We sell electronics kits to schools, and teachers want a small programmable car that pupils aged ten and up can code and drive in one lesson. Please design a shark-shaped teaching car for this range.

1. Volume is 4,000 a year. Aim for a works cost of 25 euros, electronics included.
2. It must fit a storage tray space of 160 x 100 x 75 mm and weigh no more than 220 g.
3. It must turn round inside a lane 240 mm wide.
4. It must follow 19 mm black tape on white paper, notice junctions, and measure the distance to an obstacle ahead from 5 cm to 3 m.
5. It must reach 0.4 m/s on a level table and climb a 10 degree ramp.
6. It must carry our 15 g sound module at the tail. The module's lead ends in a four-way JST XH plug, 2.5 mm pitch.
7. It must run for one hour on a charge. Charging and programming are through USB-C, and schools charge unattended.
8. Pupils lean on things: allow 80 N down on the back and 30 N down on the tail. It will also run into walls at full speed.
9. Cells must be out of reach without a tool, yet a teacher must be able to change them with a screwdriver.
10. It takes commands from our 38 kHz infrared remote, from speech, and from tablets by radio.

We have laser cutters, a router, 3D printers, a sheet-metal brake and small moulding presses. Regular suppliers cover circuit assembly, toolmaking, rubber, turned parts, castings, vacuum forming and catalogue components.

## Design

**What the lesson asks of the car**

The 240 mm lane and the tray set the layout. The 220 g limit sets the cells and the chassis. A hand on the back, 80 N, is over forty times the car's own weight, so it sizes the structure. The ramp sizes the motors: with the sound module the car is about 0.21 kg, and 0.21 × 9.81 × sin 10° = 0.36 N at the floor.

**Turning, power and shell: the options**

| Choice | Option | Sized at the limits | Result |
|---|---|---|---|
| Steering | Steered front wheels | 90 mm wheelbase at 30° lock: 156 mm radius at the rear axle, a circle of over 400 mm | Too wide |
| | Two driven wheels and a ball caster | Spins about the axle's middle; the tail sweeps a 221 mm circle | Chosen |
| Cells | Four AA | About 100 g, so the car passes 260 g | Too heavy |
| | Four AAA | Two more bays at 12 mm: 175 mm long | Too long |
| | Two 10440 lithium cells, 7.4 V | 18 g, crosswise behind the motors | Chosen |
| Chassis | Plate carrying a circuit board | 122 × 54.6 × 3 mm acrylic adds 24 g | Takes the car and its module over 220 g |
| | The circuit board itself | No added part | Chosen |
| Shell | Moulded | A tool at an assumed 15,000 euros is 3.75 euros a car in the first year | Too dear |
| | Flat laser-cut plates, slotted together | No tool | Chosen |

The cost aim decides the last row. Flat plates also suit a shark, whose profile is its best-known view.

**Two motors across an 87 mm car**

The drives are N20 gearmotors with encoders, 30.5 mm long without the shaft, lying end to end. If each gearbox stopped at the tyre's inner face, the car would be over 100 mm wide. So the hub is a cup, and the gearbox reaches 5.5 mm into it. The car is then 86.6 mm wide, with 3.6 mm left between the motors. The wheel's middle lies only 2 mm outside the gearbox face, so the shaft bends little.

On the ramp each wheel needs 0.36 N × 21.5 mm / 2 = 0.0039 N m. The motor is rated at 0.012 and stalls at 0.049. At 250 rpm a 43 mm tyre runs at 0.56 m/s without load.

**Holding the motors down**

The motors lie on the board, so the wheels try to lift them off it. With 80 N on the centre line of the back, right above the axle, each wheel carries 40 N. Levered about the can's inner end, that is 40 × 26 / 7.5 = 139 N on the saddle, or 69 N on each of its two screws. A hand above the axle on one side plate puts 80 × (34.3 + 29) / 68.6 = 74 N on the nearer wheel, and so 128 N on each screw; their hold in the ABS is to be tested. These are 2.2 mm thread-forming screws, driven from below about 6 mm into the saddle's ears, with no nuts.

Two pegs 20 mm apart set the axle's direction. The gearbox's rear plate lies between the saddle's arch and a hook, so the motor can't slide endways. Crush ribs hold the can in the saddle while the pair is set on the board.

**A shell that hangs on the board**

Two identical side plates, 55 mm apart, slide over four tabs on the board's edges. Brow, deck, fence and tail wing are trapped between them by their own tabs. Two brass standoffs and four M3 screws close the shell. Slots are 3.3 mm wide for 3 mm sheet, bought gauged to 2.8 to 3.2 mm.

The board slots are open below. At the rear this makes room in the plates for the module's socket and the pins of an expansion header. The wheel arches clear the tyres by 1.9 mm and are open below too, so a plate slides off over its wheel.

Suppose only a strip of deck as wide as its 20 mm tabs carried the hand, in the thinnest sheet: 80 × 58 / 4 = 1,160 N mm over 20 × 2.8² / 6 mm³ gives 44 MPa. Cast acrylic breaks near 70. With the hand at the deck's middle, the rear board tabs take 28 N each, and across the caster the board sees 28 × 29 / (20 × 1.6² / 6) = 95 MPa, well inside FR4's strength.

A push on the tail lands behind the caster and tips the car back. So the lower lobes of the side plates' tails run down to two heels, 105 mm behind the axle. They clear a 10° ramp by 1.4 mm and meet the floor when the car leans back 11.5°. The wing's rear edge is then 42.5 × cos 11.5° + 48.6 × sin 11.5° = 51.3 mm behind the caster, and the heels are 52.5 × cos 11.5° + 5.6 × sin 11.5° = 52.6 mm behind it, so the push stays ahead of them. The wing is no wider than the plates, yet a push right over one plate still rolls the car over that heel. The car then leans 8.6° sideways on one wheel, the caster and one heel. This carries the wing's edge, 48 mm above the ball's centre, 48 × sin 8.6° = 7 mm outward, about 5 mm beyond the line from tyre to heel: 30 × 5 = 150 N mm against 1.9 × 34 = 65 N mm from its weight.

The shell also keeps fingers off the cells. With a wheel pulled off, a finger could reach back through the arch, so the fence stands upright between motors and cells and leaves 4 mm under the deck. From behind, the deck's straight tail leaves 4.7 mm above the rear standoff; a fishtail notch 6 mm deep would open that to 9 mm. The 3.5 mm between deck and rear cell stays empty, for the deck to bend into.

The brief gives no hole pattern for the sound module, so a 10 mm hook-and-loop strap, which goes in the box, ties it to the wing through two slots. Beside a slot 11.3 mm of wing is left, and 30 N in the middle loads it to 15 × 15.5 / (11.3 × 2.8² / 6) = 16 MPa.

**Seeing the tape and the wall**

Four reflective sensors hang under the nose, their faces 8.4 mm above the floor. The inner pair, 5.4 mm each side of centre, sits 4.1 mm inside the tape's edges. The outer pair at 24.4 mm sees white until a junction comes.

Ranging is by ultrasound, since a low-cost infrared ranger that works by triangulation doesn't cover 5 cm to 3 m. Its upright board plugs into the main board. The main board's nose stands 0.9 mm ahead of the transducers and meets a flat wall first. The infrared receiver, microphone and colour lights share the nose.

**Materials and processes at 4,000 a year**

| Piece | Material | Process | What it asks of the shape |
|---|---|---|---|
| Side plates, brow, deck, fence, wing | Acrylic | Laser | Flat, one thickness, tabs and slots |
| Main and ultrasonic boards | FR4 | Etched, routed, populated | 0.5 mm radius inside the tab corners |
| Hub | PA6 | Injection moulding, two slides | Draft; springy jaws for the shaft |
| Tyre | Natural rubber | Pressed round a loose core | Must stretch off the core |
| Motor saddle | ABS | Injection moulding | Draft, parted at its feet |
| Caster, standoffs, motors, cell holder, sensors | Various | Bought | Catalogue interfaces |

**Charging with nobody watching**

A thermistor touches both cells and allows charging only from 0 to 45 °C. A 0.5 A resettable fuse links the cells, and a protection circuit sits in the return. The holder's shoulders stop a reversed cell from making contact. A slide switch at the rear edge cuts motors and logic.

**Leads, assembly and service**

Each motor has one short six-core lead to a socket on the board, and no lead crosses a moving joint. The sensors are soldered or plugged in.

1. Populate the board and screw on the caster.
2. Press each motor into its upturned saddle, set the pair on the board, drive the screws and plug in the leads.
3. Snap in the cells and plug in the ultrasonic board.
4. Fit one side plate with the standoffs, then brow, deck, fence and wing, then the second plate.
5. Stretch the tyres on the hubs and press the wheels on the shafts.

To change cells, a teacher removes two screws, one side plate, the deck and the fence.

**Check against the brief**

| Need | Verdict |
|---|---|
| 25 euros | Not costed; parts and work must be priced before release. Served by the board as chassis, tool-free plates, one side plate for both sides, and only three small moulds |
| 160 × 100 × 75 mm | Met as drawn: 150.5 × 86.6 × 63.3 mm |
| 220 g | Not shown yet: an estimated 188 to 198 g, and 204 to 214 g with module and strap, at worst 6 g under the limit before the changes named below add theirs; to be weighed. Aluminium standoffs would save 11 g |
| 240 mm lane | Met as drawn: 221 mm |
| Tape, junctions | Layout fits 19 mm tape; reading to be tested |
| 5 cm to 3 m | To be tested |
| 0.4 m/s, 10° ramp | Speed met: at 0.42 m/s, the cap planned in software, a motor still gives 0.049 × (1 − 0.42 / 0.56) = 0.012 N m; torque met threefold; grip on the ramp to be tested |
| 15 g module | Socket met; the weight too, 0.15 N on a wing sized for 30 N. A strap through the wing's two slots holds a module up to 50 mm wide, which leaves the strap room beside it; its grip when the car hits a wall is to be tested |
| One hour | Missed in non-stop driving: 0.35 Ah / 0.4 A = 0.88 h. The mean draw must fall well below 0.35 A, since worn cells hold less than 0.35 Ah: software has to cap the speed at 0.42 m/s and dim the lights, and the saving has to be measured |
| USB-C, unattended charging | Socket provided, with data contacts; programming and charging safety to be tested |
| 80 N on the back | The deck's middle holds by calculation; the gearboxes at 74 N a wheel and the deck's slitted ends are to be tested. Missed ahead of the axle, where a hand tips the car on to its line sensors: the nose needs a skid that lands first. Over one plate, more than about 15 mm behind the axle, a hand rolls the car towards that heel; whether the wider feet hold it is to be worked out |
| 30 N on the tail | Missed over one plate: a push near the middle leans the car back 11.5° on to its heels, which take it to the floor, but 30 N on the wing's side edge or on one tail fin rolls the car over one heel. The heels need feet about 5 mm further out, which widen the turning circle to 224 mm. Strength is to be tested: with the load on one rear corner of the wing, the nearer side plate takes 30 N, and its strip above the gills, 7.7 mm high, sees 30 × 40 / (2.8 × 7.7² / 6) = 43 MPa in the thinnest sheet |
| Running into walls | Flat wall: the board's nose strikes first; beyond about 4° askew, a side plate's snout does. Repeated impact on both to be tested |
| Cells behind a tool | Screwdriver access met. The deck lies 3.5 mm above the rear cell and blocks its way out. Fence and deck leave no gap toward the cells wider than 4.9 mm, which is too narrow for a pupil's finger as drawn; to be tested with the deck's tail pulled up |
| Remote, speech, radio | Receiver and microphone fitted; speech chip and radio belong to the main board's circuit; to be tested |
| Coded and driven in one lesson | Not shown; to be tried with ten-year-olds |

Weak spots still open:

- The ultrasonic board stands on four 0.64 mm pins. A push on its transducers, 10.6 mm above the socket, bends them at about 4 × 0.64³ / 6 × 350 / 10.6 = 6 N. The board needs a stop behind it.
- The lips under the board's tabs, which keep the side plates from lifting off, are 1.45 mm thick and may chip in a fall. A deeper skirt must thicken them.
- The tail fork ends in a nearly sharp notch. A load downward closes it, but a pull upward opens it, so it needs a larger radius.
- The heels reach 39 mm behind the rear standoff. A sideways push at the tip breaks one at about 70 × 18 × 2.8² / 6 / 39 = 42 N. A brace between the two has to share it.

The model that follows doesn't have the heels' wider feet, the nose skid or the changes to these weak spots yet, and I won't release the car without them. The lower draw is only software, but it too must be in and measured before release.

design.py (build123d, millimetres) builds the pieces and their assembly, and ends with product, the parts list, where each made piece names the folder of its shop programs. Its other words: bodies: what moves as one, the first standing still; joins: how the copies of a body hold; joints: a tree, each at 0 in the pose drawn; couples: gears, screws, belts and cables; rolls: how it runs on the floor; cables: drawn only; order: each copy with the way it comes from, and how far; show: about six seconds of the product at work; along: threaded on before the wire is fixed; carries: the load of its use; yearly: how many are made in a year; spec: the ratings, loads, sizes and flows of such a product; drives: what moves each axis; tools: tool points with their payload. Part 1 of 2:

FILE: design.py
"""Two-wheel teaching car with a shark-shaped shell. The nose points to -y, the car's left is +x, the axle lies over the origin."""
from math import cos, radians, sin, sqrt, tan

from build123d import *


LOW = (Align.CENTER, Align.CENTER, Align.MIN)
HIGH = (Align.CENTER, Align.CENTER, Align.MAX)
SIDES = (1, -1)  # left, right
DRAFT, ROOT_R = 1, 0.4  # of the mouldings

# Wheels
TYRE_D, TYRE_W, TYRE_SHOULDER, TYRE_CROWN = 43, 18, 3.2, 0.3
TYRE_WALL, SIDEWALL, BEAD_H, TYRE_MOUTH_D = 2.8, 2.3, 1.8, 29.2  # hollow section
GROOVES, GROOVE_W, GROOVE_DEPTH, GROOVE_WAVE, GROOVE_END_D = 20, 2.4, 1.2, 1.3, 37.4
TIE_W, TIE_H = 0.8, 0.7  # bar across the middle of each groove
TRACK = 68.6
AXLE_Z = TYRE_D / 2
HUB_D, HUB_W, HUB_WALL = 27.6, 15, 1.5
DISH_D, DISH_DEPTH, NAVE_H = 23, 0.8, 0.3  # the face is sunk inside a rim, and rises again round the shaft
BEAD_SEAT_D, BEAD_W, RIM_LIP, RIM_ROUND = 26.4, 2.3, 0.8, 0.3  # each bead lies in a groove, between the rim's lip and a flange
FLANGE_D, FLANGE_T = 32, 1.4
BEAD_OUT = HUB_W / 2 - RIM_LIP
BEAD_IN = BEAD_OUT - BEAD_W
BOSS_D, BOSS_L, RING_L, BORE_PLAY = 6.4, 8.5, 2.3, 0.04  # two spring jaws, with a ring at their tips
SLIT_W, SLIT_REACH = 1, 6.8
HUB_GRIP, TYRE_STRETCH = 0.2, 1  # interference on the diameter: the jaws spring open, the beads stretch
SLIT_ANGLE = {1: 66, -1: 10}  # each wheel's turn from slit upright

# N20 gearmotor: 12 x 10 face, 3 mm D shaft; z = 0 is the gearbox's front
MOTOR_W, MOTOR_H, GEARBOX_L, CAN_L, MOTOR_L = 12, 10, 9, 15, 30.5
SHAFT_D, SHAFT_FLAT, SHAFT_L, SHAFT_BOSS_D, SHAFT_BOSS_H = 3, 2.5, 9.3, 3.9, 0.6
MOTOR_X = 32.3  # the gearbox reaches into the hub
GEAR_PLATE_T, GEAR_PLATE_Z = 0.8, (0, -5.2, -8.2)
GEAR_POST_D, GEAR_POSTS = 1.8, ((4.6, 3.6), (-4.6, -3.6))
GEAR_MODULE, GEAR_PIN_D, GEAR_PLAY, COUNTER_ANGLE = 0.15, 1, 0.06, -25
STAGES = ((15, 32), (14, 33), (13, 35), (10, 38))  # pinion and wheel teeth from the motor on, 51.45 to 1
STAGE_Z = ((-8.1, -7.2), (-5.1, -4.2), (-4.1, -3.2), (-2.9, -0.9))
ROTOR_SHAFT_D, CAN_WALL, END_CAP_L = 1, 0.5, 1.5
ENCODER_Z, ENCODER_T, ENCODER_TOP, MAGNET_D, MAGNET_L = -26, 1, 10.5, 7.6, 2.2
MOTOR_RPM, MOTOR_RATED, MOTOR_STALL = 250, 0.012, 0.049  # at the output shaft and 6 V, N m

# Main board, the chassis
BOARD_T = 1.6
BOARD_TOP = AXLE_Z - MOTOR_H / 2
BOARD_Z = BOARD_TOP - BOARD_T
NOSE_Y, NOSE_HALF, CHEEK_Y, REAR_Y, REAR_R = -44.5, 17.3, -37, 77.5, 3
WAIST_HALF, WAIST_Y = 24.3, 23  # cut-outs for the tyres
FRONT_TAB, REAR_TAB = (-30, 7), (52, 20)  # middle, length
ROUTER_R = 0.5
M3_CLEAR = 3.2
TAPPING_SCREW, TAPPING_PITCH = (2.2, 8, 4, 0.8), 0.8  # for saddles and caster; its flat head stays 2 below the cell
TAPPING_CLEAR, TAPPING_PILOT = 2.4, 1.7

# Shell
SHEET, GAP, PLAY = 3, 55, 0.3
SHEET_SCATTER = 0.2  # the sheet is bought gauged, so that the thickest passes the slots
INNER, OUTER = GAP / 2, GAP / 2 + SHEET
CROSS_HALF = INNER - PLAY / 2
BOARD_HALF = INNER - 0.2
SKIRT_Z, CROWN_Z, CROWN_Y, HEAD_R = 13.3, 63.3, 8, 55.5
ARCH_R, ARCH_Z = 23.4, 22.5
LIP = 1.7  # under each end of a board tab
SHELL_SCREWS = ((-11, 47.1), (66, 24.2))
BROW_SLOT, DECK_SLOT, WING_SLOT = (-19.4, 45.7, 61, 10), (27.4, 45.3, -20, 20), (77.7, 48.4, 15, 10)  # y, z, slope, tab length
FENCE_SLOT, FENCE_HALF = (30, 28, 90, 10), 10  # upright between motors and cells, against fingers
SNOUT_Z, SNOUT_R, HUMP, SADDLE = 27.4, 2.5, (17.9, CROWN_Z, 8), (45.5, 46.6, 17)  # corners are y, z, radius
TAIL = ((86.8, 57.8, 0.8), (85.2, 43.3, 2), (66, 34.2, 0.12), (84.5, 37.5, 0.8), (106, 18, 3), (106, 10.5, 1), (63.6, SKIRT_Z, 0))  # the last corner but one is the heel, clear of a 10 degree ramp
JAW = ((-35.4, SKIRT_Z, 2), (-38.3, 18.1, 1))
LOWER_TEETH, UPPER_TEETH = ((-37.9, 20.2), (-2, -0.95), 5), ((-33.1, 23.2), (-2.15, -0.95), 4)  # first tip, step to the next toward the nose, count
TOOTH_ROOT, GULLET, MOUTH_CORNER, PALATE = (1.7, -1.3), (0.4, 2.3), (-27.2, 23.2), (-29.9, 25.1)
EYE = ((-32.4, 38.2, 1), (-30, 35.4, 3), (-31.2, 29.8, 3), (-40.1, 28.3, 0.4))
GILLS = (  # each edge: start and a point on its arc
    (((55.8, 41.4), (53.9, 38)), ((51.4, 35.4), (49.6, 35.8)), ((47.9, 35.6), (42.6, 31.8)), ((36.4, 25.1), (36.5, 24.9)), ((36.7, 24.8), (43.6, 30.9)), ((52.3, 34.2), (54.5, 37.7))),
    (((63.2, 35.4), (60.4, 33.6)), ((57.4, 32.4), (55, 32.1)), ((52.7, 32.3), (46.4, 30.5)), ((40.8, 27.2), (40.8, 27)), ((41, 26.9), (48.7, 30.1)), ((57.1, 30.1), (60.3, 32.2))),
)
BROW_HALF = ((CROSS_HALF, 18.6, 4.5), (9.6, 15.4, 1), (6, 9, 4))  # top edge, from the side to the notch
BROW_FOOT, BROW_FOOT_R = -9.5, 4
DECK_NOSE = ((21.5, -39.2, 4), (CROSS_HALF, -33.6, 2))
DECK_TAIL = ((CROSS_HALF, 38.5, 1.5),)  # straight, so that no finger passes between it and the standoff
CHEVRONS = ((6.3, -33.5, -32.1), (10.7, -30.5, -28.4), (6.3, 22.2, 23.6), (10.7, 25.1, 27.4))  # half span, tips, middle
CHEVRON_W = 2.3  # at the middle; each chevron tapers toward its tips
SLIT_TIP = 0.4
DECK_BAR, ENGRAVE = (32.9, 10, 0.8), 0.3  # place, length, width; engraved, as it is too narrow to cut through
DECK_TICK = ((22.8, 27, 0.15), (22.8, 34.4, 0.4), (15.2, 26.6, 0.15), (20.8, 30.8, 0.3), (22.1, 27, 0.15))
WING_BACK, EAR_FRONT, EAR_HALF, EAR_RAKE = 18.3, 9.6, OUTER, 1  # no wider than the heels
STRAP_SLOT, STRAP_AT = (12, 3), (15, 6.6)  # for the sound module's strap
STANDOFF_AF, STANDOFF_THREAD, M3, M3_PITCH = 4.8, 7, 3, 0.5
SHELL_SCREW = (M3, 8, 5, 1.8)  # thread, length, head across, head high

# Caster
BALL_D, CASTER_Y = 12, 52.5
CUP_D, CUP_FOOT, CUP_ROUND, BALL_PLAY = 15.4, 2.8, 1.4, 0.2
CUP_EAR_X, CUP_EAR_D, CUP_EAR_Z = 8.2, 5, 7
WINDOW_W, WINDOW_Z, ROLLER_D, ROLLERS = 1.8, 10.7, 4, 4  # a small ball stands behind each window
SEAT_T = 0.8

# Motor saddle
SADDLE_WALL, SADDLE_PLAY = 1.5, 0.15
SADDLE_PAD, PAD_SQUEEZE, PAD_POCKET = (8, 5, 1.5), 0.3, (12, 6)  # rubber, presses the can on the board
SADDLE_ROOF = MOTOR_H + SADDLE_PAD[2] - PAD_SQUEEZE
HOOK_T, HOOK_W, HOOK_Y, HOOK_DROP = 1.6, 4, 1.2, 1.8  # hangs between the gearbox's rear plates, clear of gear and post
HOOK_END = CAN_L / 2 + GEAR_PLATE_T + SADDLE_PLAY + HOOK_T
SADDLE_SCREW_Y, SADDLE_EAR_D, SADDLE_EAR_H = 10, 5.4, 6.6
SADDLE_X = MOTOR_X - GEARBOX_L - CAN_L / 2
PEG_X, PEG_D, PEG_L, PEG_PLAY, SADDLE_FOOT_R = -4.8, 2, 2, 0.1, 2  # two pegs set the axle's direction in the board
SADDLE_RIB_X, SADDLE_RIB_R, SADDLE_GRIP, LEAD_IN = 4.5, 0.5, 0.1, 0.5  # crush ribs centre and keep the can; grip on its width

# Cells, IEC size 10440 (43.3 to 44.5 long, 10.5 across at most), and their holder
CELL_D, CELL_L, CELL_BUTTON, CELL_Z, CELL_Y = 10.3, 44.3, (3.7, 1.2), 24.4, (43, 55)
PLUS_SIDES = (-1, 1)  # where each cell's button lies
HOLDER_Y = sum(CELL_Y) / 2
HOLDER_L, HOLDER_W, HOLDER_SIDE_H, HOLDER_WALL, HOLDER_RAISE, BAY_D = 52, 25, 7.5, 1, 1.9, 10.6
CLIP_X, CLIP_L, CLIP_H, CLIP_SLOT, DIVIDER_W, DIVIDER_H = 12, 12, 9.8, 0.5, 3.1, 11.6  # a cell snaps through a mouth of 9.5, with about 20 N
BARRIER = (54, 1.4, 13.4)  # stands above and beyond the two contacts of each end
CONTACT_W, CONTACT_T, CONTACT_H, CONTACT_X, CONTACT_FOOT = 4, 0.2, 12.6, 24, 2.5
CONTACT_GAP = 42.5  # between the free leaves: each is pressed 0.4 by the shortest cell, and 0.9 by this one
NTC_D, NTC_REACH, NTC_AT = 2.4, 3.4, (-14.4, HOLDER_Y)

# Ultrasonic board
SONAR_W, SONAR_H, SONAR_R, SONAR_FACE_Y, SONAR_Z = 49, 22, 2.5, -31.6, 36.4
SONAR_HOLES = (42.8, 16)
CAN_D, CAN_H, CAN_MOUTH, CAN_APART, CAN_DROP, CAN_PINS = 16, 12, 12.8, 26.4, 0.8, 10
MESH_PITCH, MESH_WIRE = 0.8, 0.2
SONAR_PIN_DROP = 3.2

# Parts on the main board: x, y
PITCH, PIN, PIN_HOLE, LEAD, LEAD_HOLE, TAIL_L = 2.54, 0.64, 1, 0.45, 0.8, 2.9
HEADER_BAR, SOCKET_H, SOCKET_DEEP = 2.5, 8.5, 6.5
SONAR_SOCKET_AT = (0, -25.6)
LINE_SENSOR, LINE_SENSOR_AT = (4.9, 6.6, 6.5), [(x, FRONT_TAB[0]) for x in (24.4, 5.4, -5.4, -24.4)]
LIGHT, LIGHT_AT = (5, 5, 1.6), [(side * 13.4, -39) for side in SIDES]
RECEIVER, RECEIVER_LIFT, RECEIVER_LENS, RECEIVER_AT = (5.6, 3.2, 7), 1.4, 4.2, (0, -39.6)
MIC, MIC_AT = (6, 2.3), (-16.6, -32.2)
SPEAKER, SPEAKER_AT = (15, 8.5, 7.6), (13.2, -21)  # across, high, pins apart
BUZZER, BUZZER_AT = (9.6, 8, 5), (-5.8, -19)
SWITCH, SWITCH_LEVER, SWITCH_TRAVEL, SWITCH_PITCH, SWITCH_AT = (12.8, 6.8, 6.6), (3.8, 3.2, 5), 2.6, 4.7, (0, 72.9)
BUTTON, BUTTON_CAP, BUTTON_TRAVEL, BUTTON_AT = (4.6, 3.2, 1.7), (2.7, 1.5, 1.1), 0.25, (11.6, 73)
USB, USB_MOUTH, USB_AT = (8.94, 7.3, 3.26), (8.34, 2.56), (-17.8, 73.7)  # USB Type-C receptacle
XH, XH_PITCH, XH_AT = (12.5, 7, 6), 2.5, (26.3, REAR_TAB[0])  # JST XH, four ways, side entry
HEADER_AT, HEADER_DROP, HEADER_REACH = (-22.8, 53.3), 4, 8
ZH, ZH_PITCH, ZH_WALL, ZH_PLUG_H, ZH_GRIP, ZH_WAYS = (3.5, 10.5, 4.5), 1.5, 0.45, 5.5, 0.05, 6  # JST ZH, six ways
ZH_SMT, ZH_TAIL, ZH_ANCHOR = (3.7, 12, 4.5), 1.3, (1.6, 0.9, 2)  # JST B6B-ZR-SM4-TF
ZH_X = MOTOR_X + ENCODER_Z - ENCODER_T - ZH[0] / 2
MOTOR_SOCKET_AT = [(side * ZH_X, 19) for side in SIDES]
ENCODER_SOCKET_Z = AXLE_Z + ENCODER_TOP - ZH[2]


def row(count, pitch, along="x"):
    places = [(k - (count - 1) / 2) * pitch for k in range(count)]
    return [(p, 0) if along == "x" else (0, p) for p in places]


# Leads of the through-hole parts, about each part's middle
LINE_SENSOR_PINS = [(x, y) for y in (-1.4, 1.4) for x, _ in row(2, PITCH)]  # ITR20001
RECEIVER_PINS = row(3, PITCH)  # TSOP382
MIC_PINS, NTC_PINS = row(2, 2), row(2, 2)
SPEAKER_PINS, BUZZER_PINS = row(2, SPEAKER[2]), row(2, BUZZER[2])
SWITCH_PINS, SWITCH_LUG, SWITCH_HOLE = row(3, SWITCH_PITCH), (0.6, 1.3, 2.2), 1.7  # the lugs are clipped short
SONAR_PINS, HEADER_PINS, ZH_PINS = row(4, PITCH), row(6, PITCH, "y"), row(ZH_WAYS, ZH_PITCH, "y")
USB_LEGS, USB_SLOTS = [(x, y) for y in (-3.13, 1.05) for x in (-4.32, 4.32)], (1.7, 1.7, 1.2, 1.2)
CAN_AT = [(side * CAN_APART / 2, -CAN_DROP) for side in SIDES]
CAN_LEADS = row(2, CAN_PINS, "y")
SADDLE_HOLES = [(side * SADDLE_X, end * SADDLE_SCREW_Y) for side in SIDES for end in SIDES]
CASTER_HOLES = [(side * CUP_EAR_X, CASTER_Y) for side in SIDES]
PEG_HOLES = [(side * (SADDLE_X + PEG_X), end * SADDLE_SCREW_Y) for side in SIDES for end in SIDES]
LEAD_HOLES = [  # places, leads, drill
    (LINE_SENSOR_AT, LINE_SENSOR_PINS, LEAD_HOLE), ([RECEIVER_AT], RECEIVER_PINS, LEAD_HOLE), ([MIC_AT], MIC_PINS, LEAD_HOLE),
    ([SPEAKER_AT], SPEAKER_PINS, LEAD_HOLE), ([BUZZER_AT], BUZZER_PINS, LEAD_HOLE), ([SWITCH_AT], SWITCH_PINS, SWITCH_HOLE),
    ([SONAR_SOCKET_AT], SONAR_PINS, PIN_HOLE), ([HEADER_AT], HEADER_PINS, PIN_HOLE), ([NTC_AT], NTC_PINS, LEAD_HOLE),
]


def polar(radius, angle):
    return radius * cos(radians(angle)), radius * sin(radians(angle))


def both_halves(half):
    """Corners of an outline that is symmetric about x = 0, from those of its +x half."""
    return [*half, *((-x, y, r) for x, y, r in reversed(half))]


def round_corners(sketch, corners):
    """Fillets each corner (x, y, radius) of the sketch that is being built."""
    for x, y, radius in corners:
        if radius:
            fillet(sketch.vertices().sort_by_distance((x, y, 0))[0], radius)


def outline(corners):
    """A face through corners (x, y, radius)."""
    turn = sum(a[0] * b[1] - b[0] * a[1] for a, b in zip(corners, [*corners[1:], corners[0]]))
    with BuildSketch(mode=Mode.PRIVATE) as face:
        Polygon(*[c[:2] for c in (corners if turn > 0 else reversed(corners))], align=None)
        round_corners(face, corners)
    return face.sketch


def tab(middle, length, root, radius=0):
    """Corners of a tab that ends flush with a side plate's outer face."""
    start, end = middle - length / 2, middle + length / 2
    return [(root, start, radius), (OUTER, start, 0), (OUTER, end, 0), (root, end, radius)]


# ---- Shell: laser-cut black acrylic


def make_side_plate():
    """x along the car, y up. The same plate serves left and right."""
    head_z = CROWN_Z - HEAD_R
    snout = (CROWN_Y - sqrt(HEAD_R**2 - (SNOUT_Z - head_z) ** 2), SNOUT_Z, SNOUT_R)
    mouth = []
    (y, z), (dy, dz), count = LOWER_TEETH
    for k in range(count):
        tip = (y - k * dy, z - k * dz)
        mouth += [(*tip, 0.2), (tip[0] + TOOTH_ROOT[0], tip[1] + TOOTH_ROOT[1], 0.1)]
    mouth[-1] = (*MOUTH_CORNER, 0.1)
    teeth = []
    (y, z), (dy, dz), count = UPPER_TEETH
    for k in range(count):
        tip = (y + k * dy, z + k * dz)
        teeth += [(tip[0] + GULLET[0], tip[1] + GULLET[1], 0.1), (*tip, 0.2)]
    back = [(CROWN_Y, CROWN_Z, 0), HUMP, SADDLE, *TAIL, *JAW, *mouth]
    with BuildPart() as plate:
        with BuildSketch() as shark:
            with BuildLine():
                Polyline(*[c[:2] for c in back])
                ThreePointArc(MOUTH_CORNER, PALATE, teeth[0][:2])
                Polyline(*[c[:2] for c in (*teeth, snout)])
                RadiusArc(snout[:2], back[0][:2], HEAD_R)
            make_face()
            with Locations((0, ARCH_Z)):
                Circle(ARCH_R, mode=Mode.SUBTRACT)
                Rectangle(2 * ARCH_R, ARCH_Z, align=(Align.CENTER, Align.MAX), mode=Mode.SUBTRACT)
            round_corners(shark, [*back, *teeth, snout, *((side * ARCH_R, SKIRT_Z, 2.5) for side in SIDES)])
            for middle, length in (FRONT_TAB, REAR_TAB):  # T-slots, open below for the parts under the board
                with Locations((middle, BOARD_Z + BOARD_T / 2)):
                    Rectangle(length + PLAY, BOARD_T + PLAY, mode=Mode.SUBTRACT)
                    Rectangle(length - 2 * LIP, 2 * SHEET, align=(Align.CENTER, Align.MAX), mode=Mode.SUBTRACT)
            for y, z, slope, length in (BROW_SLOT, DECK_SLOT, FENCE_SLOT, WING_SLOT):
                with Locations((y, z)):
                    Rectangle(length + PLAY, SHEET + PLAY, rotation=slope, mode=Mode.SUBTRACT)
            with Locations(*SHELL_SCREWS):
                Circle(M3_CLEAR / 2, mode=Mode.SUBTRACT)
            add(outline(EYE), mode=Mode.SUBTRACT)
            for gill in GILLS:
                with BuildLine():
                    for (start, through), (end, _) in zip(gill, [*gill[1:], gill[0]]):
                        ThreePointArc(start, through, end)
                make_face(mode=Mode.SUBTRACT)
        extrude(amount=SHEET, dir=(0, 0, 1))
    return plate.part


def make_brow():
    """The cross plates lie about the middle of their tabs: x across the car, y along the slope."""
    half = [(CROSS_HALF, BROW_FOOT, BROW_FOOT_R), *tab(0, BROW_SLOT[3], CROSS_HALF), *BROW_HALF]
    with BuildPart() as brow:
        with BuildSketch(Plane.XY.offset(-SHEET / 2)):
            add(outline(both_halves(half)))
        extrude(amount=SHEET)
    return brow.part


def make_deck():
    half = [*DECK_NOSE, *tab(0, DECK_SLOT[3], CROSS_HALF), *DECK_TAIL]
    with BuildPart() as deck:
        with BuildSketch(Plane.XY.offset(-SHEET / 2)):
            add(outline(both_halves(half)))
            for span, tips, middle in CHEVRONS:
                wing = [(span, tips - SLIT_TIP / 2, 0.15), (span, tips + SLIT_TIP / 2, 0.15)]
                chevron = [(0, middle - CHEVRON_W / 2, 0.5), *wing, (0, middle + CHEVRON_W / 2, 0.5), *((-x, y, r) for x, y, r in reversed(wing))]
                add(outline(chevron), mode=Mode.SUBTRACT)
            for side in SIDES:
                add(outline([(side * x, y, r) for x, y, r in DECK_TICK]), mode=Mode.SUBTRACT)
        extrude(amount=SHEET)
        with BuildSketch(Plane.XY.offset(SHEET / 2)):
            with Locations((0, DECK_BAR[0])):
                Rectangle(*DECK_BAR[1:])
        extrude(amount=-ENGRAVE, mode=Mode.SUBTRACT)
    return deck.part


def make_fence():
    half = [(CROSS_HALF, -FENCE_HALF, 1), *tab(0, FENCE_SLOT[3], CROSS_HALF), (CROSS_HALF, FENCE_HALF, 1)]
    with BuildPart() as fence:
        with BuildSketch(Plane.XY.offset(-SHEET / 2)):
            add(outline(both_halves(half)))
        extrude(amount=SHEET)
    return fence.part


def make_wing():
    ear = [(CROSS_HALF, EAR_FRONT, 0), (EAR_HALF, EAR_FRONT, 1.5), (EAR_HALF - EAR_RAKE, WING_BACK, 3)]
    half = [*tab(0, WING_SLOT[3], CROSS_HALF)[1:], *ear]
    with BuildPart() as wing:
        with BuildSketch(Plane.XY.offset(-SHEET / 2)):
            add(outline(both_halves(half)))
            with Locations(*[(side * STRAP_AT[0], STRAP_AT[1]) for side in SIDES]):
                SlotOverall(*STRAP_SLOT, rotation=90, mode=Mode.SUBTRACT)
        extrude(amount=SHEET)
    return wing.part


# ---- Wheels: z along the axle, outward, from the wheel's middle


def tread_section():
    """Half section of the tyre's outside, slightly crowned; x is the radius."""
    edge = TYRE_D / 2 - TYRE_CROWN
    with BuildSketch(mode=Mode.PRIVATE) as section:
        with BuildLine():
            ThreePointArc((edge, -TYRE_W / 2), (TYRE_D / 2, 0), (edge, TYRE_W / 2))
            Polyline((edge, TYRE_W / 2), (0, TYRE_W / 2), (0, -TYRE_W / 2), (edge, -TYRE_W / 2))
        make_face()
        round_corners(section, [(edge, side * TYRE_W / 2, TYRE_SHOULDER) for side in SIDES])
    return section.sketch


def groove_floor():
    """Half section of what stays under a groove, with the tie bar in its middle."""
    floor, end = TYRE_D / 2 - GROOVE_DEPTH, GROOVE_END_D / 2
    half = [(0, TYRE_W, 0), (end, TYRE_W, 0), (end, TYRE_W / 2 - 0.7, 0), (floor - TYRE_CROWN / 2, TYRE_W / 2 - 2.2, 0), (floor, TIE_W / 2, 0), (floor + TIE_H, TIE_W / 2, 0)]
    return outline([*half, *((r, -z, f) for r, z, f in reversed(half))])


def tyre_room():
    """Half section of the bore and the hollow between the beads."""
    bead, inside, wall = (BEAD_SEAT_D - TYRE_STRETCH) / 2, TYRE_D / 2 - TYRE_WALL, TYRE_W / 2 - SIDEWALL
    half = [(0, TYRE_W / 2, 0), (TYRE_MOUTH_D / 2, TYRE_W / 2, 0), (HUB_D / 2, BEAD_OUT, 0), (bead, BEAD_OUT, 0.3),
            (bead, BEAD_IN, 0.3), (bead + BEAD_H, BEAD_IN, 0.5), (FLANGE_D / 2, wall, 1), (inside, wall, 1.5)]
    return outline([*half, *((r, -z, f) for r, z, f in reversed(half))])


def tyre_body():
    """The tyre's outside, with its tread."""
    reach = TYRE_W / 2 + 0.3
    with BuildPart(mode=Mode.PRIVATE) as groove:
        with BuildSketch(Plane.YZ.offset(TYRE_D / 2 + 1)):  # an S across the tread
            with BuildLine():
                for edge in (-GROOVE_W / 2, GROOVE_W / 2):
                    for side in SIDES:
                        ThreePointArc((edge, 0), (edge + side * GROOVE_WAVE, side * reach / 2), (edge, side * reach))
                for side in SIDES:
                    Line((-GROOVE_W / 2, side * reach), (GROOVE_W / 2, side * reach))
            make_face()
        extrude(amount=TYRE_SHOULDER + 2, dir=(-1, 0, 0))
        with BuildSketch(Plane.YZ):
            add(groove_floor())
        revolve(axis=Axis.Z, mode=Mode.SUBTRACT)
    with BuildPart(mode=Mode.PRIVATE) as body:
        with BuildSketch(Plane.XZ):
            add(tread_section())
        revolve(axis=Axis.Z)
        with PolarLocations(0, GROOVES):
            add(groove.part, mode=Mode.SUBTRACT)
    return body.part


def make_tyre():
    with BuildPart() as tyre:
        add(tyre_body())
        with BuildSketch(Plane.XZ):
            add(tyre_room())
        revolve(axis=Axis.Z, mode=Mode.SUBTRACT)
    return tyre.part


def hub_rim():
    """Half section of the hub's outside: a drum with a lip, a bead's seat and a flange toward each end."""
    lip, seat, tip, lean = HUB_D / 2, BEAD_SEAT_D / 2, FLANGE_D / 2, 0.05
    half = [(0, HUB_W / 2, 0), (lip, HUB_W / 2, RIM_ROUND), (lip, BEAD_OUT + lean, 0), (seat, BEAD_OUT, 0.15), (seat, BEAD_IN, 0.15), (tip, BEAD_IN - lean, 0.2),
            (tip, BEAD_IN - FLANGE_T + lean, 0.2), (seat, BEAD_IN - FLANGE_T, ROOT_R)]
    return outline([*half, *((r, -z, f) for r, z, f in reversed(half))])


def hub_body():
    """The hub's outside, with its dished face."""
    dish = HUB_W / 2 - DISH_DEPTH
    with BuildPart(mode=Mode.PRIVATE) as body:
        with BuildSketch(Plane.XZ):
            add(hub_rim())
            add(outline([(0, dish + NAVE_H, 0), (BOSS_D / 2, dish + NAVE_H, 0), (BOSS_D / 2 + NAVE_H, dish, 0), (DISH_D / 2 - 0.3, dish, ROOT_R),
                         (DISH_D / 2, HUB_W / 2, 0), (0, HUB_W / 2, 0)]), mode=Mode.SUBTRACT)
        revolve(axis=Axis.Z)
    return body.part


def d_section(grip):
    """The N20's 3 mm D shaft, smaller by grip."""
    with BuildSketch(mode=Mode.PRIVATE) as section:
        Circle((SHAFT_D - grip) / 2)
        with Locations((0, (SHAFT_D + grip) / 2 - SHAFT_FLAT)):
            Rectangle(SHAFT_D, SHAFT_D, align=(Align.CENTER, Align.MAX), mode=Mode.SUBTRACT)
    return section.sketch


def hub_bore():
    """From the hub's face down to the ring. It centres the wheel, and its flat carries the torque."""
    with BuildPart(mode=Mode.PRIVATE) as bore:
        with BuildSketch(Plane.XY.offset(HUB_W / 2)):
            add(d_section(-BORE_PLAY))
        extrude(amount=RING_L - BOSS_L)
    return bore.part


def make_hub():
    floor, tip, room = HUB_W / 2 - DISH_DEPTH - HUB_WALL, HUB_W / 2 - BOSS_L, BEAD_SEAT_D / 2 - HUB_WALL
    with BuildPart() as hub:
        add(hub_body())
        with BuildSketch(Plane.XZ):
            add(outline([(0, floor, 0), (room - 0.15, floor, ROOT_R), (room + 0.1, -HUB_W / 2, 0), (0, -HUB_W / 2, 0)]))
        revolve(axis=Axis.Z, mode=Mode.SUBTRACT)
        with BuildSketch(Plane.XY.offset(floor)):
            Circle(BOSS_D / 2)
        extrude(amount=tip - floor, taper=DRAFT)
        fillet(hub.edges(Select.LAST).filter_by(GeomType.CIRCLE).sort_by(Axis.Z)[-1], ROOT_R)
        with BuildSketch():
            add(d_section(HUB_GRIP))
        extrude(amount=HUB_W, both=True, mode=Mode.SUBTRACT)
        add(hub_bore(), mode=Mode.SUBTRACT)
        with Locations((0, 0, tip)):
            Cone(SHAFT_D / 2 + 0.3, SHAFT_D / 2 - 0.7, 1, align=LOW, mode=Mode.SUBTRACT)  # lead-in
        with BuildSketch(Plane.XY.offset(HUB_W / 2)):
            Rectangle(SLIT_W, SLIT_REACH, align=(Align.CENTER, Align.MIN))
        extrude(amount=-BOSS_L, taper=-DRAFT / 2, mode=Mode.SUBTRACT)
        with BuildSketch(Plane.XY.offset(floor)):  # parts the jaws behind the face
            Rectangle(0.8 * SLIT_W, BOSS_D, align=(Align.CENTER, Align.MAX))
        extrude(amount=-BOSS_L, taper=-DRAFT / 2, mode=Mode.SUBTRACT)
    return hub.part


# ---- Bought: the ball caster. z = 0 is the floor


def roller_places():
    """Centres of the small balls, between the large one and the seat."""
    z = BOARD_Z - SEAT_T - ROLLER_D / 2
    out = sqrt(((BALL_D + ROLLER_D) / 2) ** 2 - (z - BALL_D / 2) ** 2)
    return [(*polar(out, (k + 0.5) * 360 / ROLLERS), z) for k in range(ROLLERS)]


def make_caster_cup():
    room = BALL_D / 2 + BALL_PLAY
    with BuildPart() as cup:
        with BuildSketch(Plane.XY.offset(BOARD_Z)):
            Circle(CUP_D / 2 + 0.15)
        extrude(amount=CUP_FOOT - BOARD_Z, taper=DRAFT)
        fillet(cup.edges().group_by(Axis.Z)[0], CUP_ROUND)
        with BuildSketch(Plane.XY.offset(BOARD_Z)):
            SlotCenterToCenter(2 * CUP_EAR_X, CUP_EAR_D + 0.2)
        extrude(amount=CUP_EAR_Z - BOARD_Z, taper=DRAFT)
        with Locations((0, 0, BALL_D / 2)):
            Sphere(room, arc_size2=0, align=HIGH, mode=Mode.SUBTRACT)
            Cylinder(room, BOARD_Z, align=LOW, mode=Mode.SUBTRACT)
        with Locations((0, 0, CUP_FOOT)):
            Cylinder(sqrt(room**2 - (BALL_D / 2 - CUP_FOOT - 0.3) ** 2), 1, align=LOW, mode=Mode.SUBTRACT)  # land on the lip
        with Locations(*[(x, y, z - ROLLER_D / 2) for x, y, z in roller_places()]):
            Cylinder(ROLLER_D / 2 + 0.05, BOARD_Z, align=LOW, mode=Mode.SUBTRACT)
        with BuildSketch(Plane.XY.offset(WINDOW_Z)):
            with PolarLocations(CUP_D / 2 - 1, ROLLERS, start_angle=180 / ROLLERS):
                Rectangle(4, WINDOW_W)
        extrude(amount=BOARD_Z - WINDOW_Z, mode=Mode.SUBTRACT)
        with Locations(*[(side * CUP_EAR_X, 0, BOARD_Z) for side in SIDES]):
            CounterSinkHole(TAPPING_PILOT / 2, TAPPING_PILOT / 2 + 0.3, BOARD_Z - CUP_EAR_Z + 0.5)
    return cup.part


def make_caster_seat():
    """The cup's lid: the small balls run on it, and it bears on the board."""
    with BuildPart() as seat:
        with Locations((0, 0, BOARD_Z)):
            Cylinder(BALL_D / 2 + BALL_PLAY, SEAT_T, align=HIGH)
    return seat.part


def make_ball(diameter=BALL_D):
    with BuildPart() as ball:
        Sphere(diameter / 2)
    return ball.part


# ---- Motor saddle: x along the motor, outward; z = 0 is the board's top


def saddle_room():
    """Section that the motor's can fills, open below with a lead-in."""
    r, top = MOTOR_W / 2 + SADDLE_PLAY, MOTOR_H + SADDLE_PLAY
    flat = sqrt(r**2 - (top - MOTOR_H / 2) ** 2)
    with BuildSketch(mode=Mode.PRIVATE) as room:
        with BuildLine():
            Polyline(*[c[:2] for c in both_halves([(r, MOTOR_H / 2, 0), (r + 0.1, LEAD_IN, 0), (r + 0.1 + LEAD_IN, 0, 0)])])
            RadiusArc((-r, MOTOR_H / 2), (-flat, top), r)
            Line((-flat, top), (flat, top))
            RadiusArc((flat, top), (r, MOTOR_H / 2), r)
        make_face()
    return room.sketch


def saddle_block():
    """The saddle's arch before it is hollowed."""
    half, top = MOTOR_W / 2 + SADDLE_PLAY + SADDLE_WALL, SADDLE_ROOF + SADDLE_WALL
    lean = top * tan(radians(DRAFT))
    with BuildPart(mode=Mode.PRIVATE) as block:
        with BuildSketch(Plane.YZ):
            add(outline(both_halves([(half + lean, 0, 0), (half, top, 5.5)])))
        extrude(amount=CAN_L, both=True)
        with BuildSketch():
            with Locations((-CAN_L / 2, 0)):
                Rectangle(CAN_L / 2 + HOOK_END + 0.2, 4 * half, align=(Align.MIN, Align.CENTER))
        extrude(amount=top + 1, taper=DRAFT / 2, mode=Mode.INTERSECT)
    return block.part


def make_saddle():
    """The gearbox's rear plate lies between the arch's outer end and the hook, which keep the motor in place both ways."""
    end = CAN_L / 2 - 0.1
    with BuildPart() as saddle:
        add(saddle_block())
        with BuildSketch():
            SlotCenterToCenter(2 * SADDLE_SCREW_Y, SADDLE_EAR_D, rotation=90)
        extrude(amount=SADDLE_EAR_H, taper=DRAFT)
        with BuildSketch():
            with Locations((PEG_X / 2, 0)):
                RectangleRounded(2 * SADDLE_FOOT_R - PEG_X, 2 * (SADDLE_SCREW_Y + SADDLE_FOOT_R), SADDLE_FOOT_R)
        extrude(amount=SADDLE_WALL, taper=DRAFT)
        with BuildSketch(Plane.YZ):
            add(saddle_room())
        extrude(amount=CAN_L, both=True, mode=Mode.SUBTRACT)
        with BuildSketch(Plane.XZ):  # only the roof reaches over the gearbox
            Polygon((end - 0.1 - LEAD_IN, 0), (CAN_L, 0), (CAN_L, MOTOR_H + SADDLE_PLAY), (end, MOTOR_H + SADDLE_PLAY), (end - 0.1, LEAD_IN), align=None)
        extrude(amount=MOTOR_W, both=True, mode=Mode.SUBTRACT)
        with BuildSketch(Plane.XY.offset(MOTOR_H + SADDLE_PLAY)):
            with Locations((HOOK_END - HOOK_T / 2, HOOK_Y)):
                RectangleRounded(HOOK_T, HOOK_W, ROOT_R)
        extrude(amount=-HOOK_DROP, taper=DRAFT)
        chamfer(saddle.edges(Select.LAST).group_by(Axis.Z)[0], 0.3)
        with BuildSketch(Plane.XY.offset(SADDLE_ROOF)):
            RectangleRounded(*PAD_POCKET, 1)
        extrude(amount=-SADDLE_PAD[2], taper=-DRAFT, mode=Mode.SUBTRACT)
        with Locations((0, 0, MOTOR_H / 2 + 2)), GridLocations(2 * SADDLE_RIB_X, MOTOR_W - SADDLE_GRIP + 2 * SADDLE_RIB_R, 2, 2):
            Cone(SADDLE_RIB_R - 0.2, SADDLE_RIB_R + 0.1, 6, align=HIGH)
        with Locations(*[(PEG_X, side * SADDLE_SCREW_Y) for side in SIDES]):
            Cylinder(PEG_D / 2, PEG_L, align=HIGH)
        chamfer(saddle.edges().group_by(Axis.Z)[0], LEAD_IN)
        with Locations(*[Location((0, side * SADDLE_SCREW_Y, 0), (180, 0, 0)) for side in SIDES]):
            CounterSinkHole(TAPPING_PILOT / 2, TAPPING_PILOT / 2 + 0.3, SADDLE_EAR_H)
    return saddle.part


def make_saddle_pad():
    with BuildPart() as pad:
        Box(*SADDLE_PAD, align=HIGH)
    return pad.part


# ---- Circuit boards, bare


def main_board_outline():
    waist = [(BOARD_HALF, -WAIST_Y, 1), (WAIST_HALF, -WAIST_Y, 1), (WAIST_HALF, WAIST_Y, 1), (BOARD_HALF, WAIST_Y, 1)]
    return outline(both_halves([(NOSE_HALF, NOSE_Y, 2), (BOARD_HALF, CHEEK_Y, 2), *tab(*FRONT_TAB, BOARD_HALF, ROUTER_R), *waist,
                                *tab(*REAR_TAB, BOARD_HALF, ROUTER_R), (BOARD_HALF, REAR_Y, REAR_R)]))


def make_main_board():
    with BuildPart() as board:
        with BuildSketch():
            add(main_board_outline())
            with Locations(*SADDLE_HOLES, *CASTER_HOLES):
                Circle(TAPPING_CLEAR / 2, mode=Mode.SUBTRACT)
            with Locations(*PEG_HOLES):
                Circle((PEG_D + PEG_PLAY) / 2, mode=Mode.SUBTRACT)
            for places, leads, drill in LEAD_HOLES:
                with Locations(*places), Locations(*leads):
                    Circle(drill / 2, mode=Mode.SUBTRACT)
            for leg, length in zip(USB_LEGS, USB_SLOTS):
                with Locations(USB_AT), Locations(leg):
                    SlotOverall(length, 0.6, rotation=90, mode=Mode.SUBTRACT)
        extrude(amount=BOARD_T)
    return board.part


def sonar_board_outline():
    return outline(both_halves([(SONAR_W / 2, side * SONAR_H / 2, SONAR_R) for side in (-1, 1)]))


def make_sonar_board():
    """The cans stand on its top; y is up in the car."""
    with BuildPart() as board:
        with BuildSketch():
            add(sonar_board_outline())
            with GridLocations(*SONAR_HOLES, 2, 2):
                Circle(M3_CLEAR / 2, mode=Mode.SUBTRACT)
            with Locations(*CAN_AT), Locations(*CAN_LEADS):
                Circle(PIN_HOLE / 2, mode=Mode.SUBTRACT)
            with Locations((0, -SONAR_PIN_DROP)), Locations(*SONAR_PINS):
                Circle(PIN_HOLE / 2, mode=Mode.SUBTRACT)
        extrude(amount=BOARD_T)
    return board.part


# ---- Bought: the gearmotor. x is its width, y up, z along the shaft


def pitch_radius(teeth):
    return GEAR_MODULE * teeth / 2 - GEAR_PLAY / 2


def gear_axes():
    """Places of the three compound gears: two on side pins, the middle one on the output shaft."""
    return [polar(-GEAR_MODULE * sum(STAGES[0]) / 2, COUNTER_ANGLE), (0, 0), polar(GEAR_MODULE * sum(STAGES[3]) / 2, COUNTER_ANGLE)]


def make_gearbox():
    first, _, third = gear_axes()
    with BuildPart() as frame:
        for z in GEAR_PLATE_Z:
            with BuildSketch(Plane.XY.offset(z)):
                RectangleRounded(MOTOR_W, MOTOR_H, 0.6)
            extrude(amount=-GEAR_PLATE_T)
        with Locations(*GEAR_POSTS):
            Cylinder(GEAR_POST_D / 2, GEARBOX_L, align=HIGH)
        Cylinder(SHAFT_BOSS_D / 2, SHAFT_BOSS_H, align=LOW)  # bush of the output shaft
        Cylinder(SHAFT_D / 2 + GEAR_PLAY / 2, 2 * SHAFT_BOSS_H, mode=Mode.SUBTRACT)
        Cylinder(GEAR_PIN_D / 2 + GEAR_PLAY / 2, GEARBOX_L, align=HIGH, mode=Mode.SUBTRACT)
        with Locations((*first, GEAR_PLATE_Z[1])):
            Cylinder(pitch_radius(STAGES[1][0]) + 0.2, GEAR_PLATE_T, align=HIGH, mode=Mode.SUBTRACT)
        with Locations(first, third):
            Cylinder(GEAR_PIN_D / 2, GEARBOX_L, align=HIGH)
        with Locations(*row(2, 9)):
            Cylinder(0.8, GEAR_PLATE_T, align=HIGH, mode=Mode.SUBTRACT)  # M1.6
    return frame.part


def make_gear(stage):
    """The wheel of one stage with the pinion of the next."""
    (low, high), top = STAGE_Z[stage], STAGE_Z[stage + 1][1]
    with BuildPart() as gear:
        with Locations((0, 0, low)):
            Cylinder(pitch_radius(STAGES[stage][1]), high - low, align=LOW)
            Cylinder(pitch_radius(STAGES[stage + 1][0]), top - low, align=LOW)
            Cylinder(GEAR_PIN_D / 2 + GEAR_PLAY / 2, top - low, align=LOW, mode=Mode.SUBTRACT)
    return gear.part


def make_output_shaft():
    low, high = STAGE_Z[3]
    with BuildPart() as shaft:
        with Locations((0, 0, high)):
            Cylinder(SHAFT_D / 2, SHAFT_L - high, align=LOW)
            Cylinder(pitch_radius(STAGES[3][1]), high - low, align=HIGH)
        chamfer(shaft.edges().group_by(Axis.Z)[-1], 0.25)
        Cylinder(GEAR_PIN_D / 2, GEAR_PLATE_T - GEAR_PLATE_Z[1], align=HIGH)
        with Locations((0, SHAFT_D / 2 - SHAFT_FLAT, SHAFT_BOSS_H + 0.2)):
            Box(SHAFT_D, SHAFT_D, SHAFT_L, align=(Align.CENTER, Align.MAX, Align.MIN), mode=Mode.SUBTRACT)
    return shaft.part


def make_motor_can():
    """Steel can with its two magnets, end cap and terminals."""
    end = -GEARBOX_L - CAN_L
    with BuildPart() as can:
        with BuildSketch(Plane.XY.offset(-GEARBOX_L)):
            Circle(MOTOR_W / 2)
            Rectangle(MOTOR_W + 1, MOTOR_H, mode=Mode.INTERSECT)
        extrude(amount=-CAN_L)
        with Locations((0, 0, -GEARBOX_L - CAN_WALL)):
            Cylinder(MOTOR_H / 2 - CAN_WALL, CAN_L - CAN_WALL - END_CAP_L, align=HIGH, mode=Mode.SUBTRACT)
        with Locations((0, 0, end)):
            Cylinder(2.5, 1, align=HIGH)  # rear bearing
            with Locations(*row(2, 8)):
                Box(0.4, 1.5, end - ENCODER_Z, align=HIGH)
        Cylinder(ROTOR_SHAFT_D / 2 + GEAR_PLAY / 2, MOTOR_L, align=HIGH, mode=Mode.SUBTRACT)
    return can.part


def make_rotor():
    """Pinion, three wound poles, commutator, and the encoder's magnet on the rear shaft."""
    low, high = STAGE_Z[0]
    with BuildPart() as rotor:
        with Locations((0, 0, high)):
            Cylinder(pitch_radius(STAGES[0][0]), high - low, align=HIGH)
            Cylinder(ROTOR_SHAFT_D / 2, MOTOR_L + high, align=HIGH)
        with BuildSketch(Plane.XY.offset(-GEARBOX_L - 2)):
            Circle(MOTOR_H / 2 - CAN_WALL - 0.3)
            with PolarLocations(MOTOR_H / 2 - 1.5, 3):
                Rectangle(3, 1, mode=Mode.SUBTRACT)
        extrude(amount=-8.5)
        with Locations((0, 0, -GEARBOX_L - CAN_L + END_CAP_L + 0.2)):
            Cylinder(1.2, 2.5, align=LOW)
        with Locations((0, 0, -MOTOR_L)):
            Cylinder(MAGNET_D / 2, MAGNET_L, align=LOW)
    return rotor.part


def make_encoder():
    """Board with two Hall sensors, soldered to the motor's terminals."""
    with BuildPart() as encoder:
        with BuildSketch(Plane.XY.offset(ENCODER_Z)):
            add(outline(both_halves([(MOTOR_W / 2, 0.3 - MOTOR_H / 2, 1), (MOTOR_W / 2, ENCODER_TOP, 1)])))
            Circle(ROTOR_SHAFT_D, mode=Mode.SUBTRACT)
        extrude(amount=-ENCODER_T)
        with Locations((0, 0, ENCODER_Z - ENCODER_T)), PolarLocations(3, 2, start_angle=225, angular_range=180):
            Box(1.6, 2.9, 1, align=HIGH)
    return encoder.part


# ---- Bought: parts on the boards. z = 0 is the board's face


def leads(places, size=(LEAD, LEAD, TAIL_L)):
    """Returns a part's leads, down through the board."""
    with BuildPart(mode=Mode.PRIVATE) as tails:
        with Locations(*places):
            Box(*size, align=HIGH)
    return tails.part


def make_zh_socket(surface_mount):
    with BuildPart() as socket:
        Box(*(ZH_SMT if surface_mount else ZH), align=LOW)
        with Locations((0, 0, 1)):
            Box(ZH[0] - 2 * ZH_WALL, ZH[1] - 2 * ZH_WALL, ZH[2], align=LOW, mode=Mode.SUBTRACT)
            with Locations((-ZH[0] / 2, 0, 1)):
                Box(4 * ZH_WALL, 3, ZH[2], align=LOW, mode=Mode.SUBTRACT)  # keyway
        if surface_mount:
            with Locations((ZH_SMT[0] / 2, 0)), Locations(*ZH_PINS):
                Box(2 * ZH_TAIL, LEAD, 0.25, align=LOW)
            with GridLocations(0, ZH_SMT[1] - ZH_ANCHOR[1] / 2, 1, 2):
                Box(*ZH_ANCHOR, align=LOW)  # solder anchors
    return socket.part


def make_zh_plug():
    with BuildPart() as plug:
        with Locations((0, 0, 1)):
            Box(ZH[0] - 2 * ZH_WALL + ZH_GRIP, ZH[1] - 2 * ZH_WALL + ZH_GRIP, ZH_PLUG_H - 1, align=LOW)
            with Locations((ZH_WALL - ZH[0] / 2, 0, 1.2)):
                Box(2 * ZH_WALL, 2.8, ZH_PLUG_H - 2.2, align=LOW)  # key
        with Locations((0, 0, ZH_PLUG_H)), Locations(*ZH_PINS):
            Box(1.1, 1.1, 1.5, align=HIGH, mode=Mode.SUBTRACT)
    return plug.part


def make_line_sensor():
    width, length, height = LINE_SENSOR
    with BuildPart() as sensor:
        Box(*LINE_SENSOR, align=LOW)
        for y in (-length / 4, length / 4):
            with Locations((0, y, height)):
                Cylinder(1.45, 1.6, align=HIGH, mode=Mode.SUBTRACT)
                with Locations((0, 0, -1.6)):
                    Sphere(1.3)  # emitter and receiver
            with Locations(*[(side * width / 2, y * 0.8, 0) for side in SIDES]):
                Box(0.4, 2.1, 4.4, align=LOW, mode=Mode.SUBTRACT)
        add(leads(LINE_SENSOR_PINS))
    return sensor.part


def make_light():
    with BuildPart() as light:
        Box(*LIGHT, align=LOW)
        with Locations((0, 0, LIGHT[2])):
            Cone(1.7, 2, 0.3, align=HIGH, mode=Mode.SUBTRACT)
        with GridLocations(LIGHT[0], 3.3, 2, 2):
            Box(0.5, 0.9, 0.8, align=LOW)
    return light.part


def make_receiver():
    with BuildPart() as receiver:
        with Locations((0, 0, RECEIVER_LIFT)):
            Box(*RECEIVER, align=LOW)
            add(leads(RECEIVER_PINS, (LEAD, LEAD, TAIL_L + RECEIVER_LIFT)))
            with Locations((0, 0.3 - RECEIVER[1] / 2, RECEIVER[2] * 0.6)):
                Sphere(RECEIVER_LENS / 2)
    return receiver.part


def make_microphone():
    with BuildPart() as microphone:
        Cylinder(MIC[0] / 2, MIC[1], align=LOW)
        fillet(microphone.edges().filter_by(GeomType.CIRCLE), 0.3)
        with Locations((0, 0, MIC[1])):
            Cylinder(MIC[0] / 2 - 0.5, 0.2, align=HIGH, mode=Mode.SUBTRACT)
        add(leads(MIC_PINS))
    return microphone.part


def make_sounder(size, ports):
    across, height, apart = size
    with BuildPart() as sounder:
        Cylinder(across / 2, height, align=LOW)
        fillet(sounder.edges().group_by(Axis.Z)[-1], 0.5)
        with Locations((0, 0, height)):
            Hole(0.7, 1)
            if ports:
                with PolarLocations(across / 4.5, ports):
                    Hole(0.7, 1)
        add(leads(row(2, apart)))
    return sounder.part


def make_switch_frame():
    width, depth, height = SWITCH
    with BuildPart() as frame:
        with Locations((0, 0, 1.3)):
            Box(width, depth, height - 1.3, align=LOW)
            Box(width - 0.8, depth - 0.8, height - 1.7, align=LOW, mode=Mode.SUBTRACT)
            Box(SWITCH_LEVER[0] + SWITCH_TRAVEL, SWITCH_LEVER[1] + 0.2, height, align=LOW, mode=Mode.SUBTRACT)
        with BuildSketch(Plane.XZ):
            with Locations((-3.7, 2.9), (3.7, 2.9)):
                Rectangle(2.7, 1.7)
            with Locations((0, 1.3)):
                SlotOverall(4.6, 1.5, rotation=90)
        extrude(amount=depth, both=True, mode=Mode.SUBTRACT)
    return frame.part


def make_switch_base():
    width, depth, _ = SWITCH
    with BuildPart() as base:
        Box(width, depth, 1.3, align=LOW)
        Box(width - 0.8, depth - 0.8, 4.2, align=LOW)
        add(leads(SWITCH_PINS, SWITCH_LUG))
    return base.part


def make_switch_lever():
    width, depth, height = SWITCH
    with BuildPart() as lever:
        with Locations((0, 0, 4.25)):
            Box(width - 0.9 - SWITCH_TRAVEL, depth - 0.9, height - 4.7, align=LOW)
            Box(*SWITCH_LEVER[:2], SWITCH_LEVER[2] + height - 4.25, align=LOW)
        with Locations((0, 0, height + SWITCH_LEVER[2])), Locations(*row(4, 0.8)):
            Box(0.3, depth, 0.25, align=HIGH, mode=Mode.SUBTRACT)  # ridges for the finger
    return lever.part


def make_button_body():
    with BuildPart() as body:
        Box(*BUTTON, align=LOW)
        Box(BUTTON[0] + 1, 1.6, 0.3, align=LOW)
        with Locations((0, 0, BUTTON[2])):
            Box(BUTTON_CAP[0] + 0.1, BUTTON_CAP[1] + 0.1, 0.8 + BUTTON_TRAVEL, align=HIGH, mode=Mode.SUBTRACT)
    return body.part


def make_button_cap():
    with BuildPart() as cap:
        with Locations((0, 0, BUTTON[2] - 0.8)):
            Box(*BUTTON_CAP[:2], BUTTON_CAP[2] + 0.8, align=LOW)
        fillet(cap.edges().filter_by(Axis.Z), 0.3)
    return cap.part

def make_usb_socket():
    width, depth, height = USB
    mouth = Plane.XZ.offset(-depth / 2).shift_origin((0, depth / 2, height / 2))
    with BuildPart() as socket:
        with BuildSketch(mouth):
            RectangleRounded(width, height, 1.3)
        extrude(amount=depth)
        with BuildSketch(mouth):
            RectangleRounded(*USB_MOUTH, 1)
        extrude(amount=6.2, mode=Mode.SUBTRACT)
        with Locations((0, -0.8, height / 2)):
            Box(6.7, 5.5, 0.7)  # tongue
        with Locations((0, 0, height / 2)):
            add(leads(USB_LEGS, (0.3, 0.8, height / 2 + 1)))
    return socket.part


def make_side_socket():
    """Its mouth faces +x."""
    width, depth, height = XH
    with BuildPart() as socket:
        Box(depth, width, height, align=LOW)
        with Locations((1.6, 0, 0.7)):
            Box(depth, width - 1.4, height - 1.5, align=LOW, mode=Mode.SUBTRACT)
        with Locations(*[(depth / 2, side * 1.5 * XH_PITCH, height) for side in SIDES]):
            Box(8, 1.3, 2, mode=Mode.SUBTRACT)  # keyways
        with Locations(*[(depth / 2, side * width / 2, height - 1.7) for side in SIDES]):
            Box(3, 2, 0.9, mode=Mode.SUBTRACT)
        with Locations((0, 0, 2.6)), Locations(*row(4, XH_PITCH, "y")):
            Box(depth - 1.5, PIN, PIN)
        with Locations(*[(1.2, side * (width / 2 + 0.5), 0) for side in SIDES]):
            Box(3, 1, 3.4, align=LOW)  # solder anchors
    return socket.part


def make_header_bar(ways):
    """Its row lies along y."""
    with BuildPart() as bar:
        with BuildSketch():
            with Locations(*row(ways, PITCH, "y")):
                add(outline(both_halves([(HEADER_BAR / 2, side * (PITCH + 0.2) / 2, 0.6) for side in (-1, 1)])))
            Rectangle(HEADER_BAR, ways * PITCH, mode=Mode.INTERSECT)
            with Locations(*row(ways, PITCH, "y")):
                Rectangle(PIN, PIN, mode=Mode.SUBTRACT)
        extrude(amount=HEADER_BAR)
    return bar.part


def make_header_pin(rise, reach):
    """A square pin that rises from the board and turns toward +x."""
    h = PIN / 2
    with BuildPart() as pin:
        with BuildSketch(Plane.XZ):
            add(outline([(-h, -TAIL_L, 0), (h, -TAIL_L, 0), (h, rise - h, 0.4), (reach, rise - h, 0), (reach, rise + h, 0), (-h, rise + h, 1)]))
        extrude(amount=h, both=True)
    return pin.part


def make_sonar_socket():
    with BuildPart() as socket:
        Box(len(SONAR_PINS) * PITCH, HEADER_BAR, SOCKET_H, align=LOW)
        with Locations((0, 0, SOCKET_H)), Locations(*SONAR_PINS):
            Box(PIN - 0.04, PIN - 0.04, SOCKET_DEEP, align=HIGH, mode=Mode.SUBTRACT)  # its springs grip the pin
            Cone(PIN / 2, PIN + 0.2, 0.5, align=HIGH, mode=Mode.SUBTRACT)
        add(leads(SONAR_PINS, (0.6, 0.25, TAIL_L)))
    return socket.part


def make_transducer():
    with BuildPart() as can:
        with BuildSketch(Plane.XZ):
            r, mouth = CAN_D / 2, CAN_MOUTH / 2
            add(outline([(0, 0, 0), (r, 0, 0.4), (r, CAN_H, 0.5), (mouth, CAN_H, 0), (mouth, CAN_H - 0.4, 0), (r - 0.4, CAN_H - 0.4, 0), (r - 0.4, 2.5, 0),
                         (1, 2.5, 0), (1, 5, 0), (3.7, 7, 0), (3.5, 7.2, 0), (0, 5.4, 0)]))  # case, base and horn
        revolve(axis=Axis.Z)
        add(leads(CAN_LEADS, (0.6, 0.6, TAIL_L)))
    return can.part


def make_transducer_mesh():
    wires = round(CAN_MOUTH / MESH_PITCH) + 1
    with BuildPart() as mesh:
        with BuildSketch(Plane.XY.offset(CAN_H - 0.4)):
            Circle(CAN_D / 2 - 0.4)
            spots = [p for p in GridLocations(MESH_PITCH, MESH_PITCH, wires, wires).local_locations if p.position.length < CAN_MOUTH / 2]
            with Locations(*spots):
                Rectangle(MESH_PITCH - MESH_WIRE, MESH_PITCH - MESH_WIRE, mode=Mode.SUBTRACT)
        extrude(amount=-MESH_WIRE)
    return mesh.part


# ---- Bought: cells, their holder and thermistor, and fasteners


def make_cell():
    with BuildPart() as cell:
        with Locations((0, 0, -CELL_L / 2)):
            Cylinder(CELL_D / 2, CELL_L - CELL_BUTTON[1], align=LOW)
            fillet(cell.edges().filter_by(GeomType.CIRCLE), 0.6)
            Cylinder(CELL_BUTTON[0] / 2, CELL_L, align=LOW)
    return cell.part


def make_cell_holder():
    """Two sprung clips keep each cell under the divider's lip. The floor stands clear of the leads and chips on the board."""
    bays, axis = [y - HOLDER_Y for y in CELL_Y], CELL_Z - BOARD_TOP + (BAY_D - CELL_D) / 2
    inside, shoulder = HOLDER_L - 2 * HOLDER_WALL, CELL_L / 2 - CELL_BUTTON[1]
    clips_from, clips_to = CLIP_X - CLIP_L / 2, CLIP_X + CLIP_L / 2
    with BuildPart() as tray:
        Box(HOLDER_L, HOLDER_W, CLIP_H, align=LOW)
        with GridLocations(0, HOLDER_W - BAY_D, 1, 2), Locations((0, 0, HOLDER_SIDE_H)):  # the sides are low but for the clips
            Box(2 * clips_from, BAY_D, CLIP_H, align=LOW, mode=Mode.SUBTRACT)
            with GridLocations(clips_to + inside / 2, 0, 2, 1):
                Box(inside / 2 - clips_to, BAY_D, CLIP_H, align=LOW, mode=Mode.SUBTRACT)
        Box(2 * clips_to, DIVIDER_W, DIVIDER_H, align=LOW)
        chamfer(tray.edges().filter_by(Axis.X).group_by(Axis.Z)[-1], LEAD_IN)
        with Locations(*[(0, y, axis) for y in bays]):
            Cylinder(BAY_D / 2, inside, rotation=(0, 90, 0), mode=Mode.SUBTRACT)
            with GridLocations(2 * CLIP_X, 0, 2, 1):
                Box(CLIP_L + 2 * CLIP_SLOT, BAY_D, axis, align=HIGH, mode=Mode.SUBTRACT)
        with GridLocations(2 * CLIP_X, HOLDER_W - BAY_D, 2, 2), GridLocations(CLIP_L + CLIP_SLOT, 0, 2, 1), Locations((0, 0, HOLDER_RAISE)):
            Box(CLIP_SLOT, BAY_D, CLIP_H, align=LOW, mode=Mode.SUBTRACT)
        for side, y in zip(PLUS_SIDES, bays):  # only a button passes these shoulders: a cell the wrong way round stays 0.3 off the leaf
            with Locations((side * (shoulder + HOLDER_WALL / 2), y)), GridLocations(0, (BAY_D + CONTACT_W + 0.4) / 2, 1, 2):
                Box(HOLDER_WALL, (BAY_D - CONTACT_W - 0.4) / 2, CLIP_H, align=LOW)
        with GridLocations(BARRIER[0] / 2 + shoulder, 0, 2, 1):
            Box(BARRIER[0] / 2 - shoulder, *BARRIER[1:], align=LOW)
        Box(2 * CONTACT_X - 1, bays[1] - bays[0] + BAY_D, HOLDER_RAISE, align=LOW, mode=Mode.SUBTRACT)
        with Locations((NTC_AT[0] - NTC_REACH / 2, 0)):
            Box(NTC_REACH + NTC_D + 1, DIVIDER_W, HOLDER_SIDE_H, align=LOW, mode=Mode.SUBTRACT)  # window in the divider
        with Locations(*[(x, y - HOLDER_Y) for x, y in CASTER_HOLES]):
            Cylinder(TAPPING_SCREW[2] / 2 + 0.2, DIVIDER_H, align=LOW, mode=Mode.SUBTRACT)  # the caster's screws go in through the floor
        with Locations(*[Location((0, y, 0), (0, 0, turn)) for y in bays for turn in (0, 180)]):
            add(make_cell_contact(), mode=Mode.SUBTRACT)
    return tray.part


def make_cell_contact():
    """A leaf, drawn free. From its solder foot it rises through the holder's floor, inside the end wall, and folds down toward the cell."""
    x, t, top, nose, z = CONTACT_X, CONTACT_T, CONTACT_H, CONTACT_GAP / 2, CELL_Z - BOARD_TOP
    face = [(x + t, HOLDER_RAISE + 1), (x - 0.3, top), (x - 1.1, top), (nose, z + 0.6), (nose, z - 0.6), (nose + 0.8, z - 2)]
    back = [(nose + 0.8 + t, z - 1.9), (nose + t, z - 0.55), (nose + t, z + 0.55), (x - 0.95, top - t), (x - 0.3 - t, top - t), (x, HOLDER_RAISE + 1)]
    with BuildPart() as contact:
        with BuildSketch(Plane.XZ):
            Polygon((x, 0), (x + CONTACT_FOOT, 0), (x + CONTACT_FOOT, t), (x + t, t), *face, *back, align=None)
        extrude(amount=CONTACT_W / 2, both=True)
    return contact.part
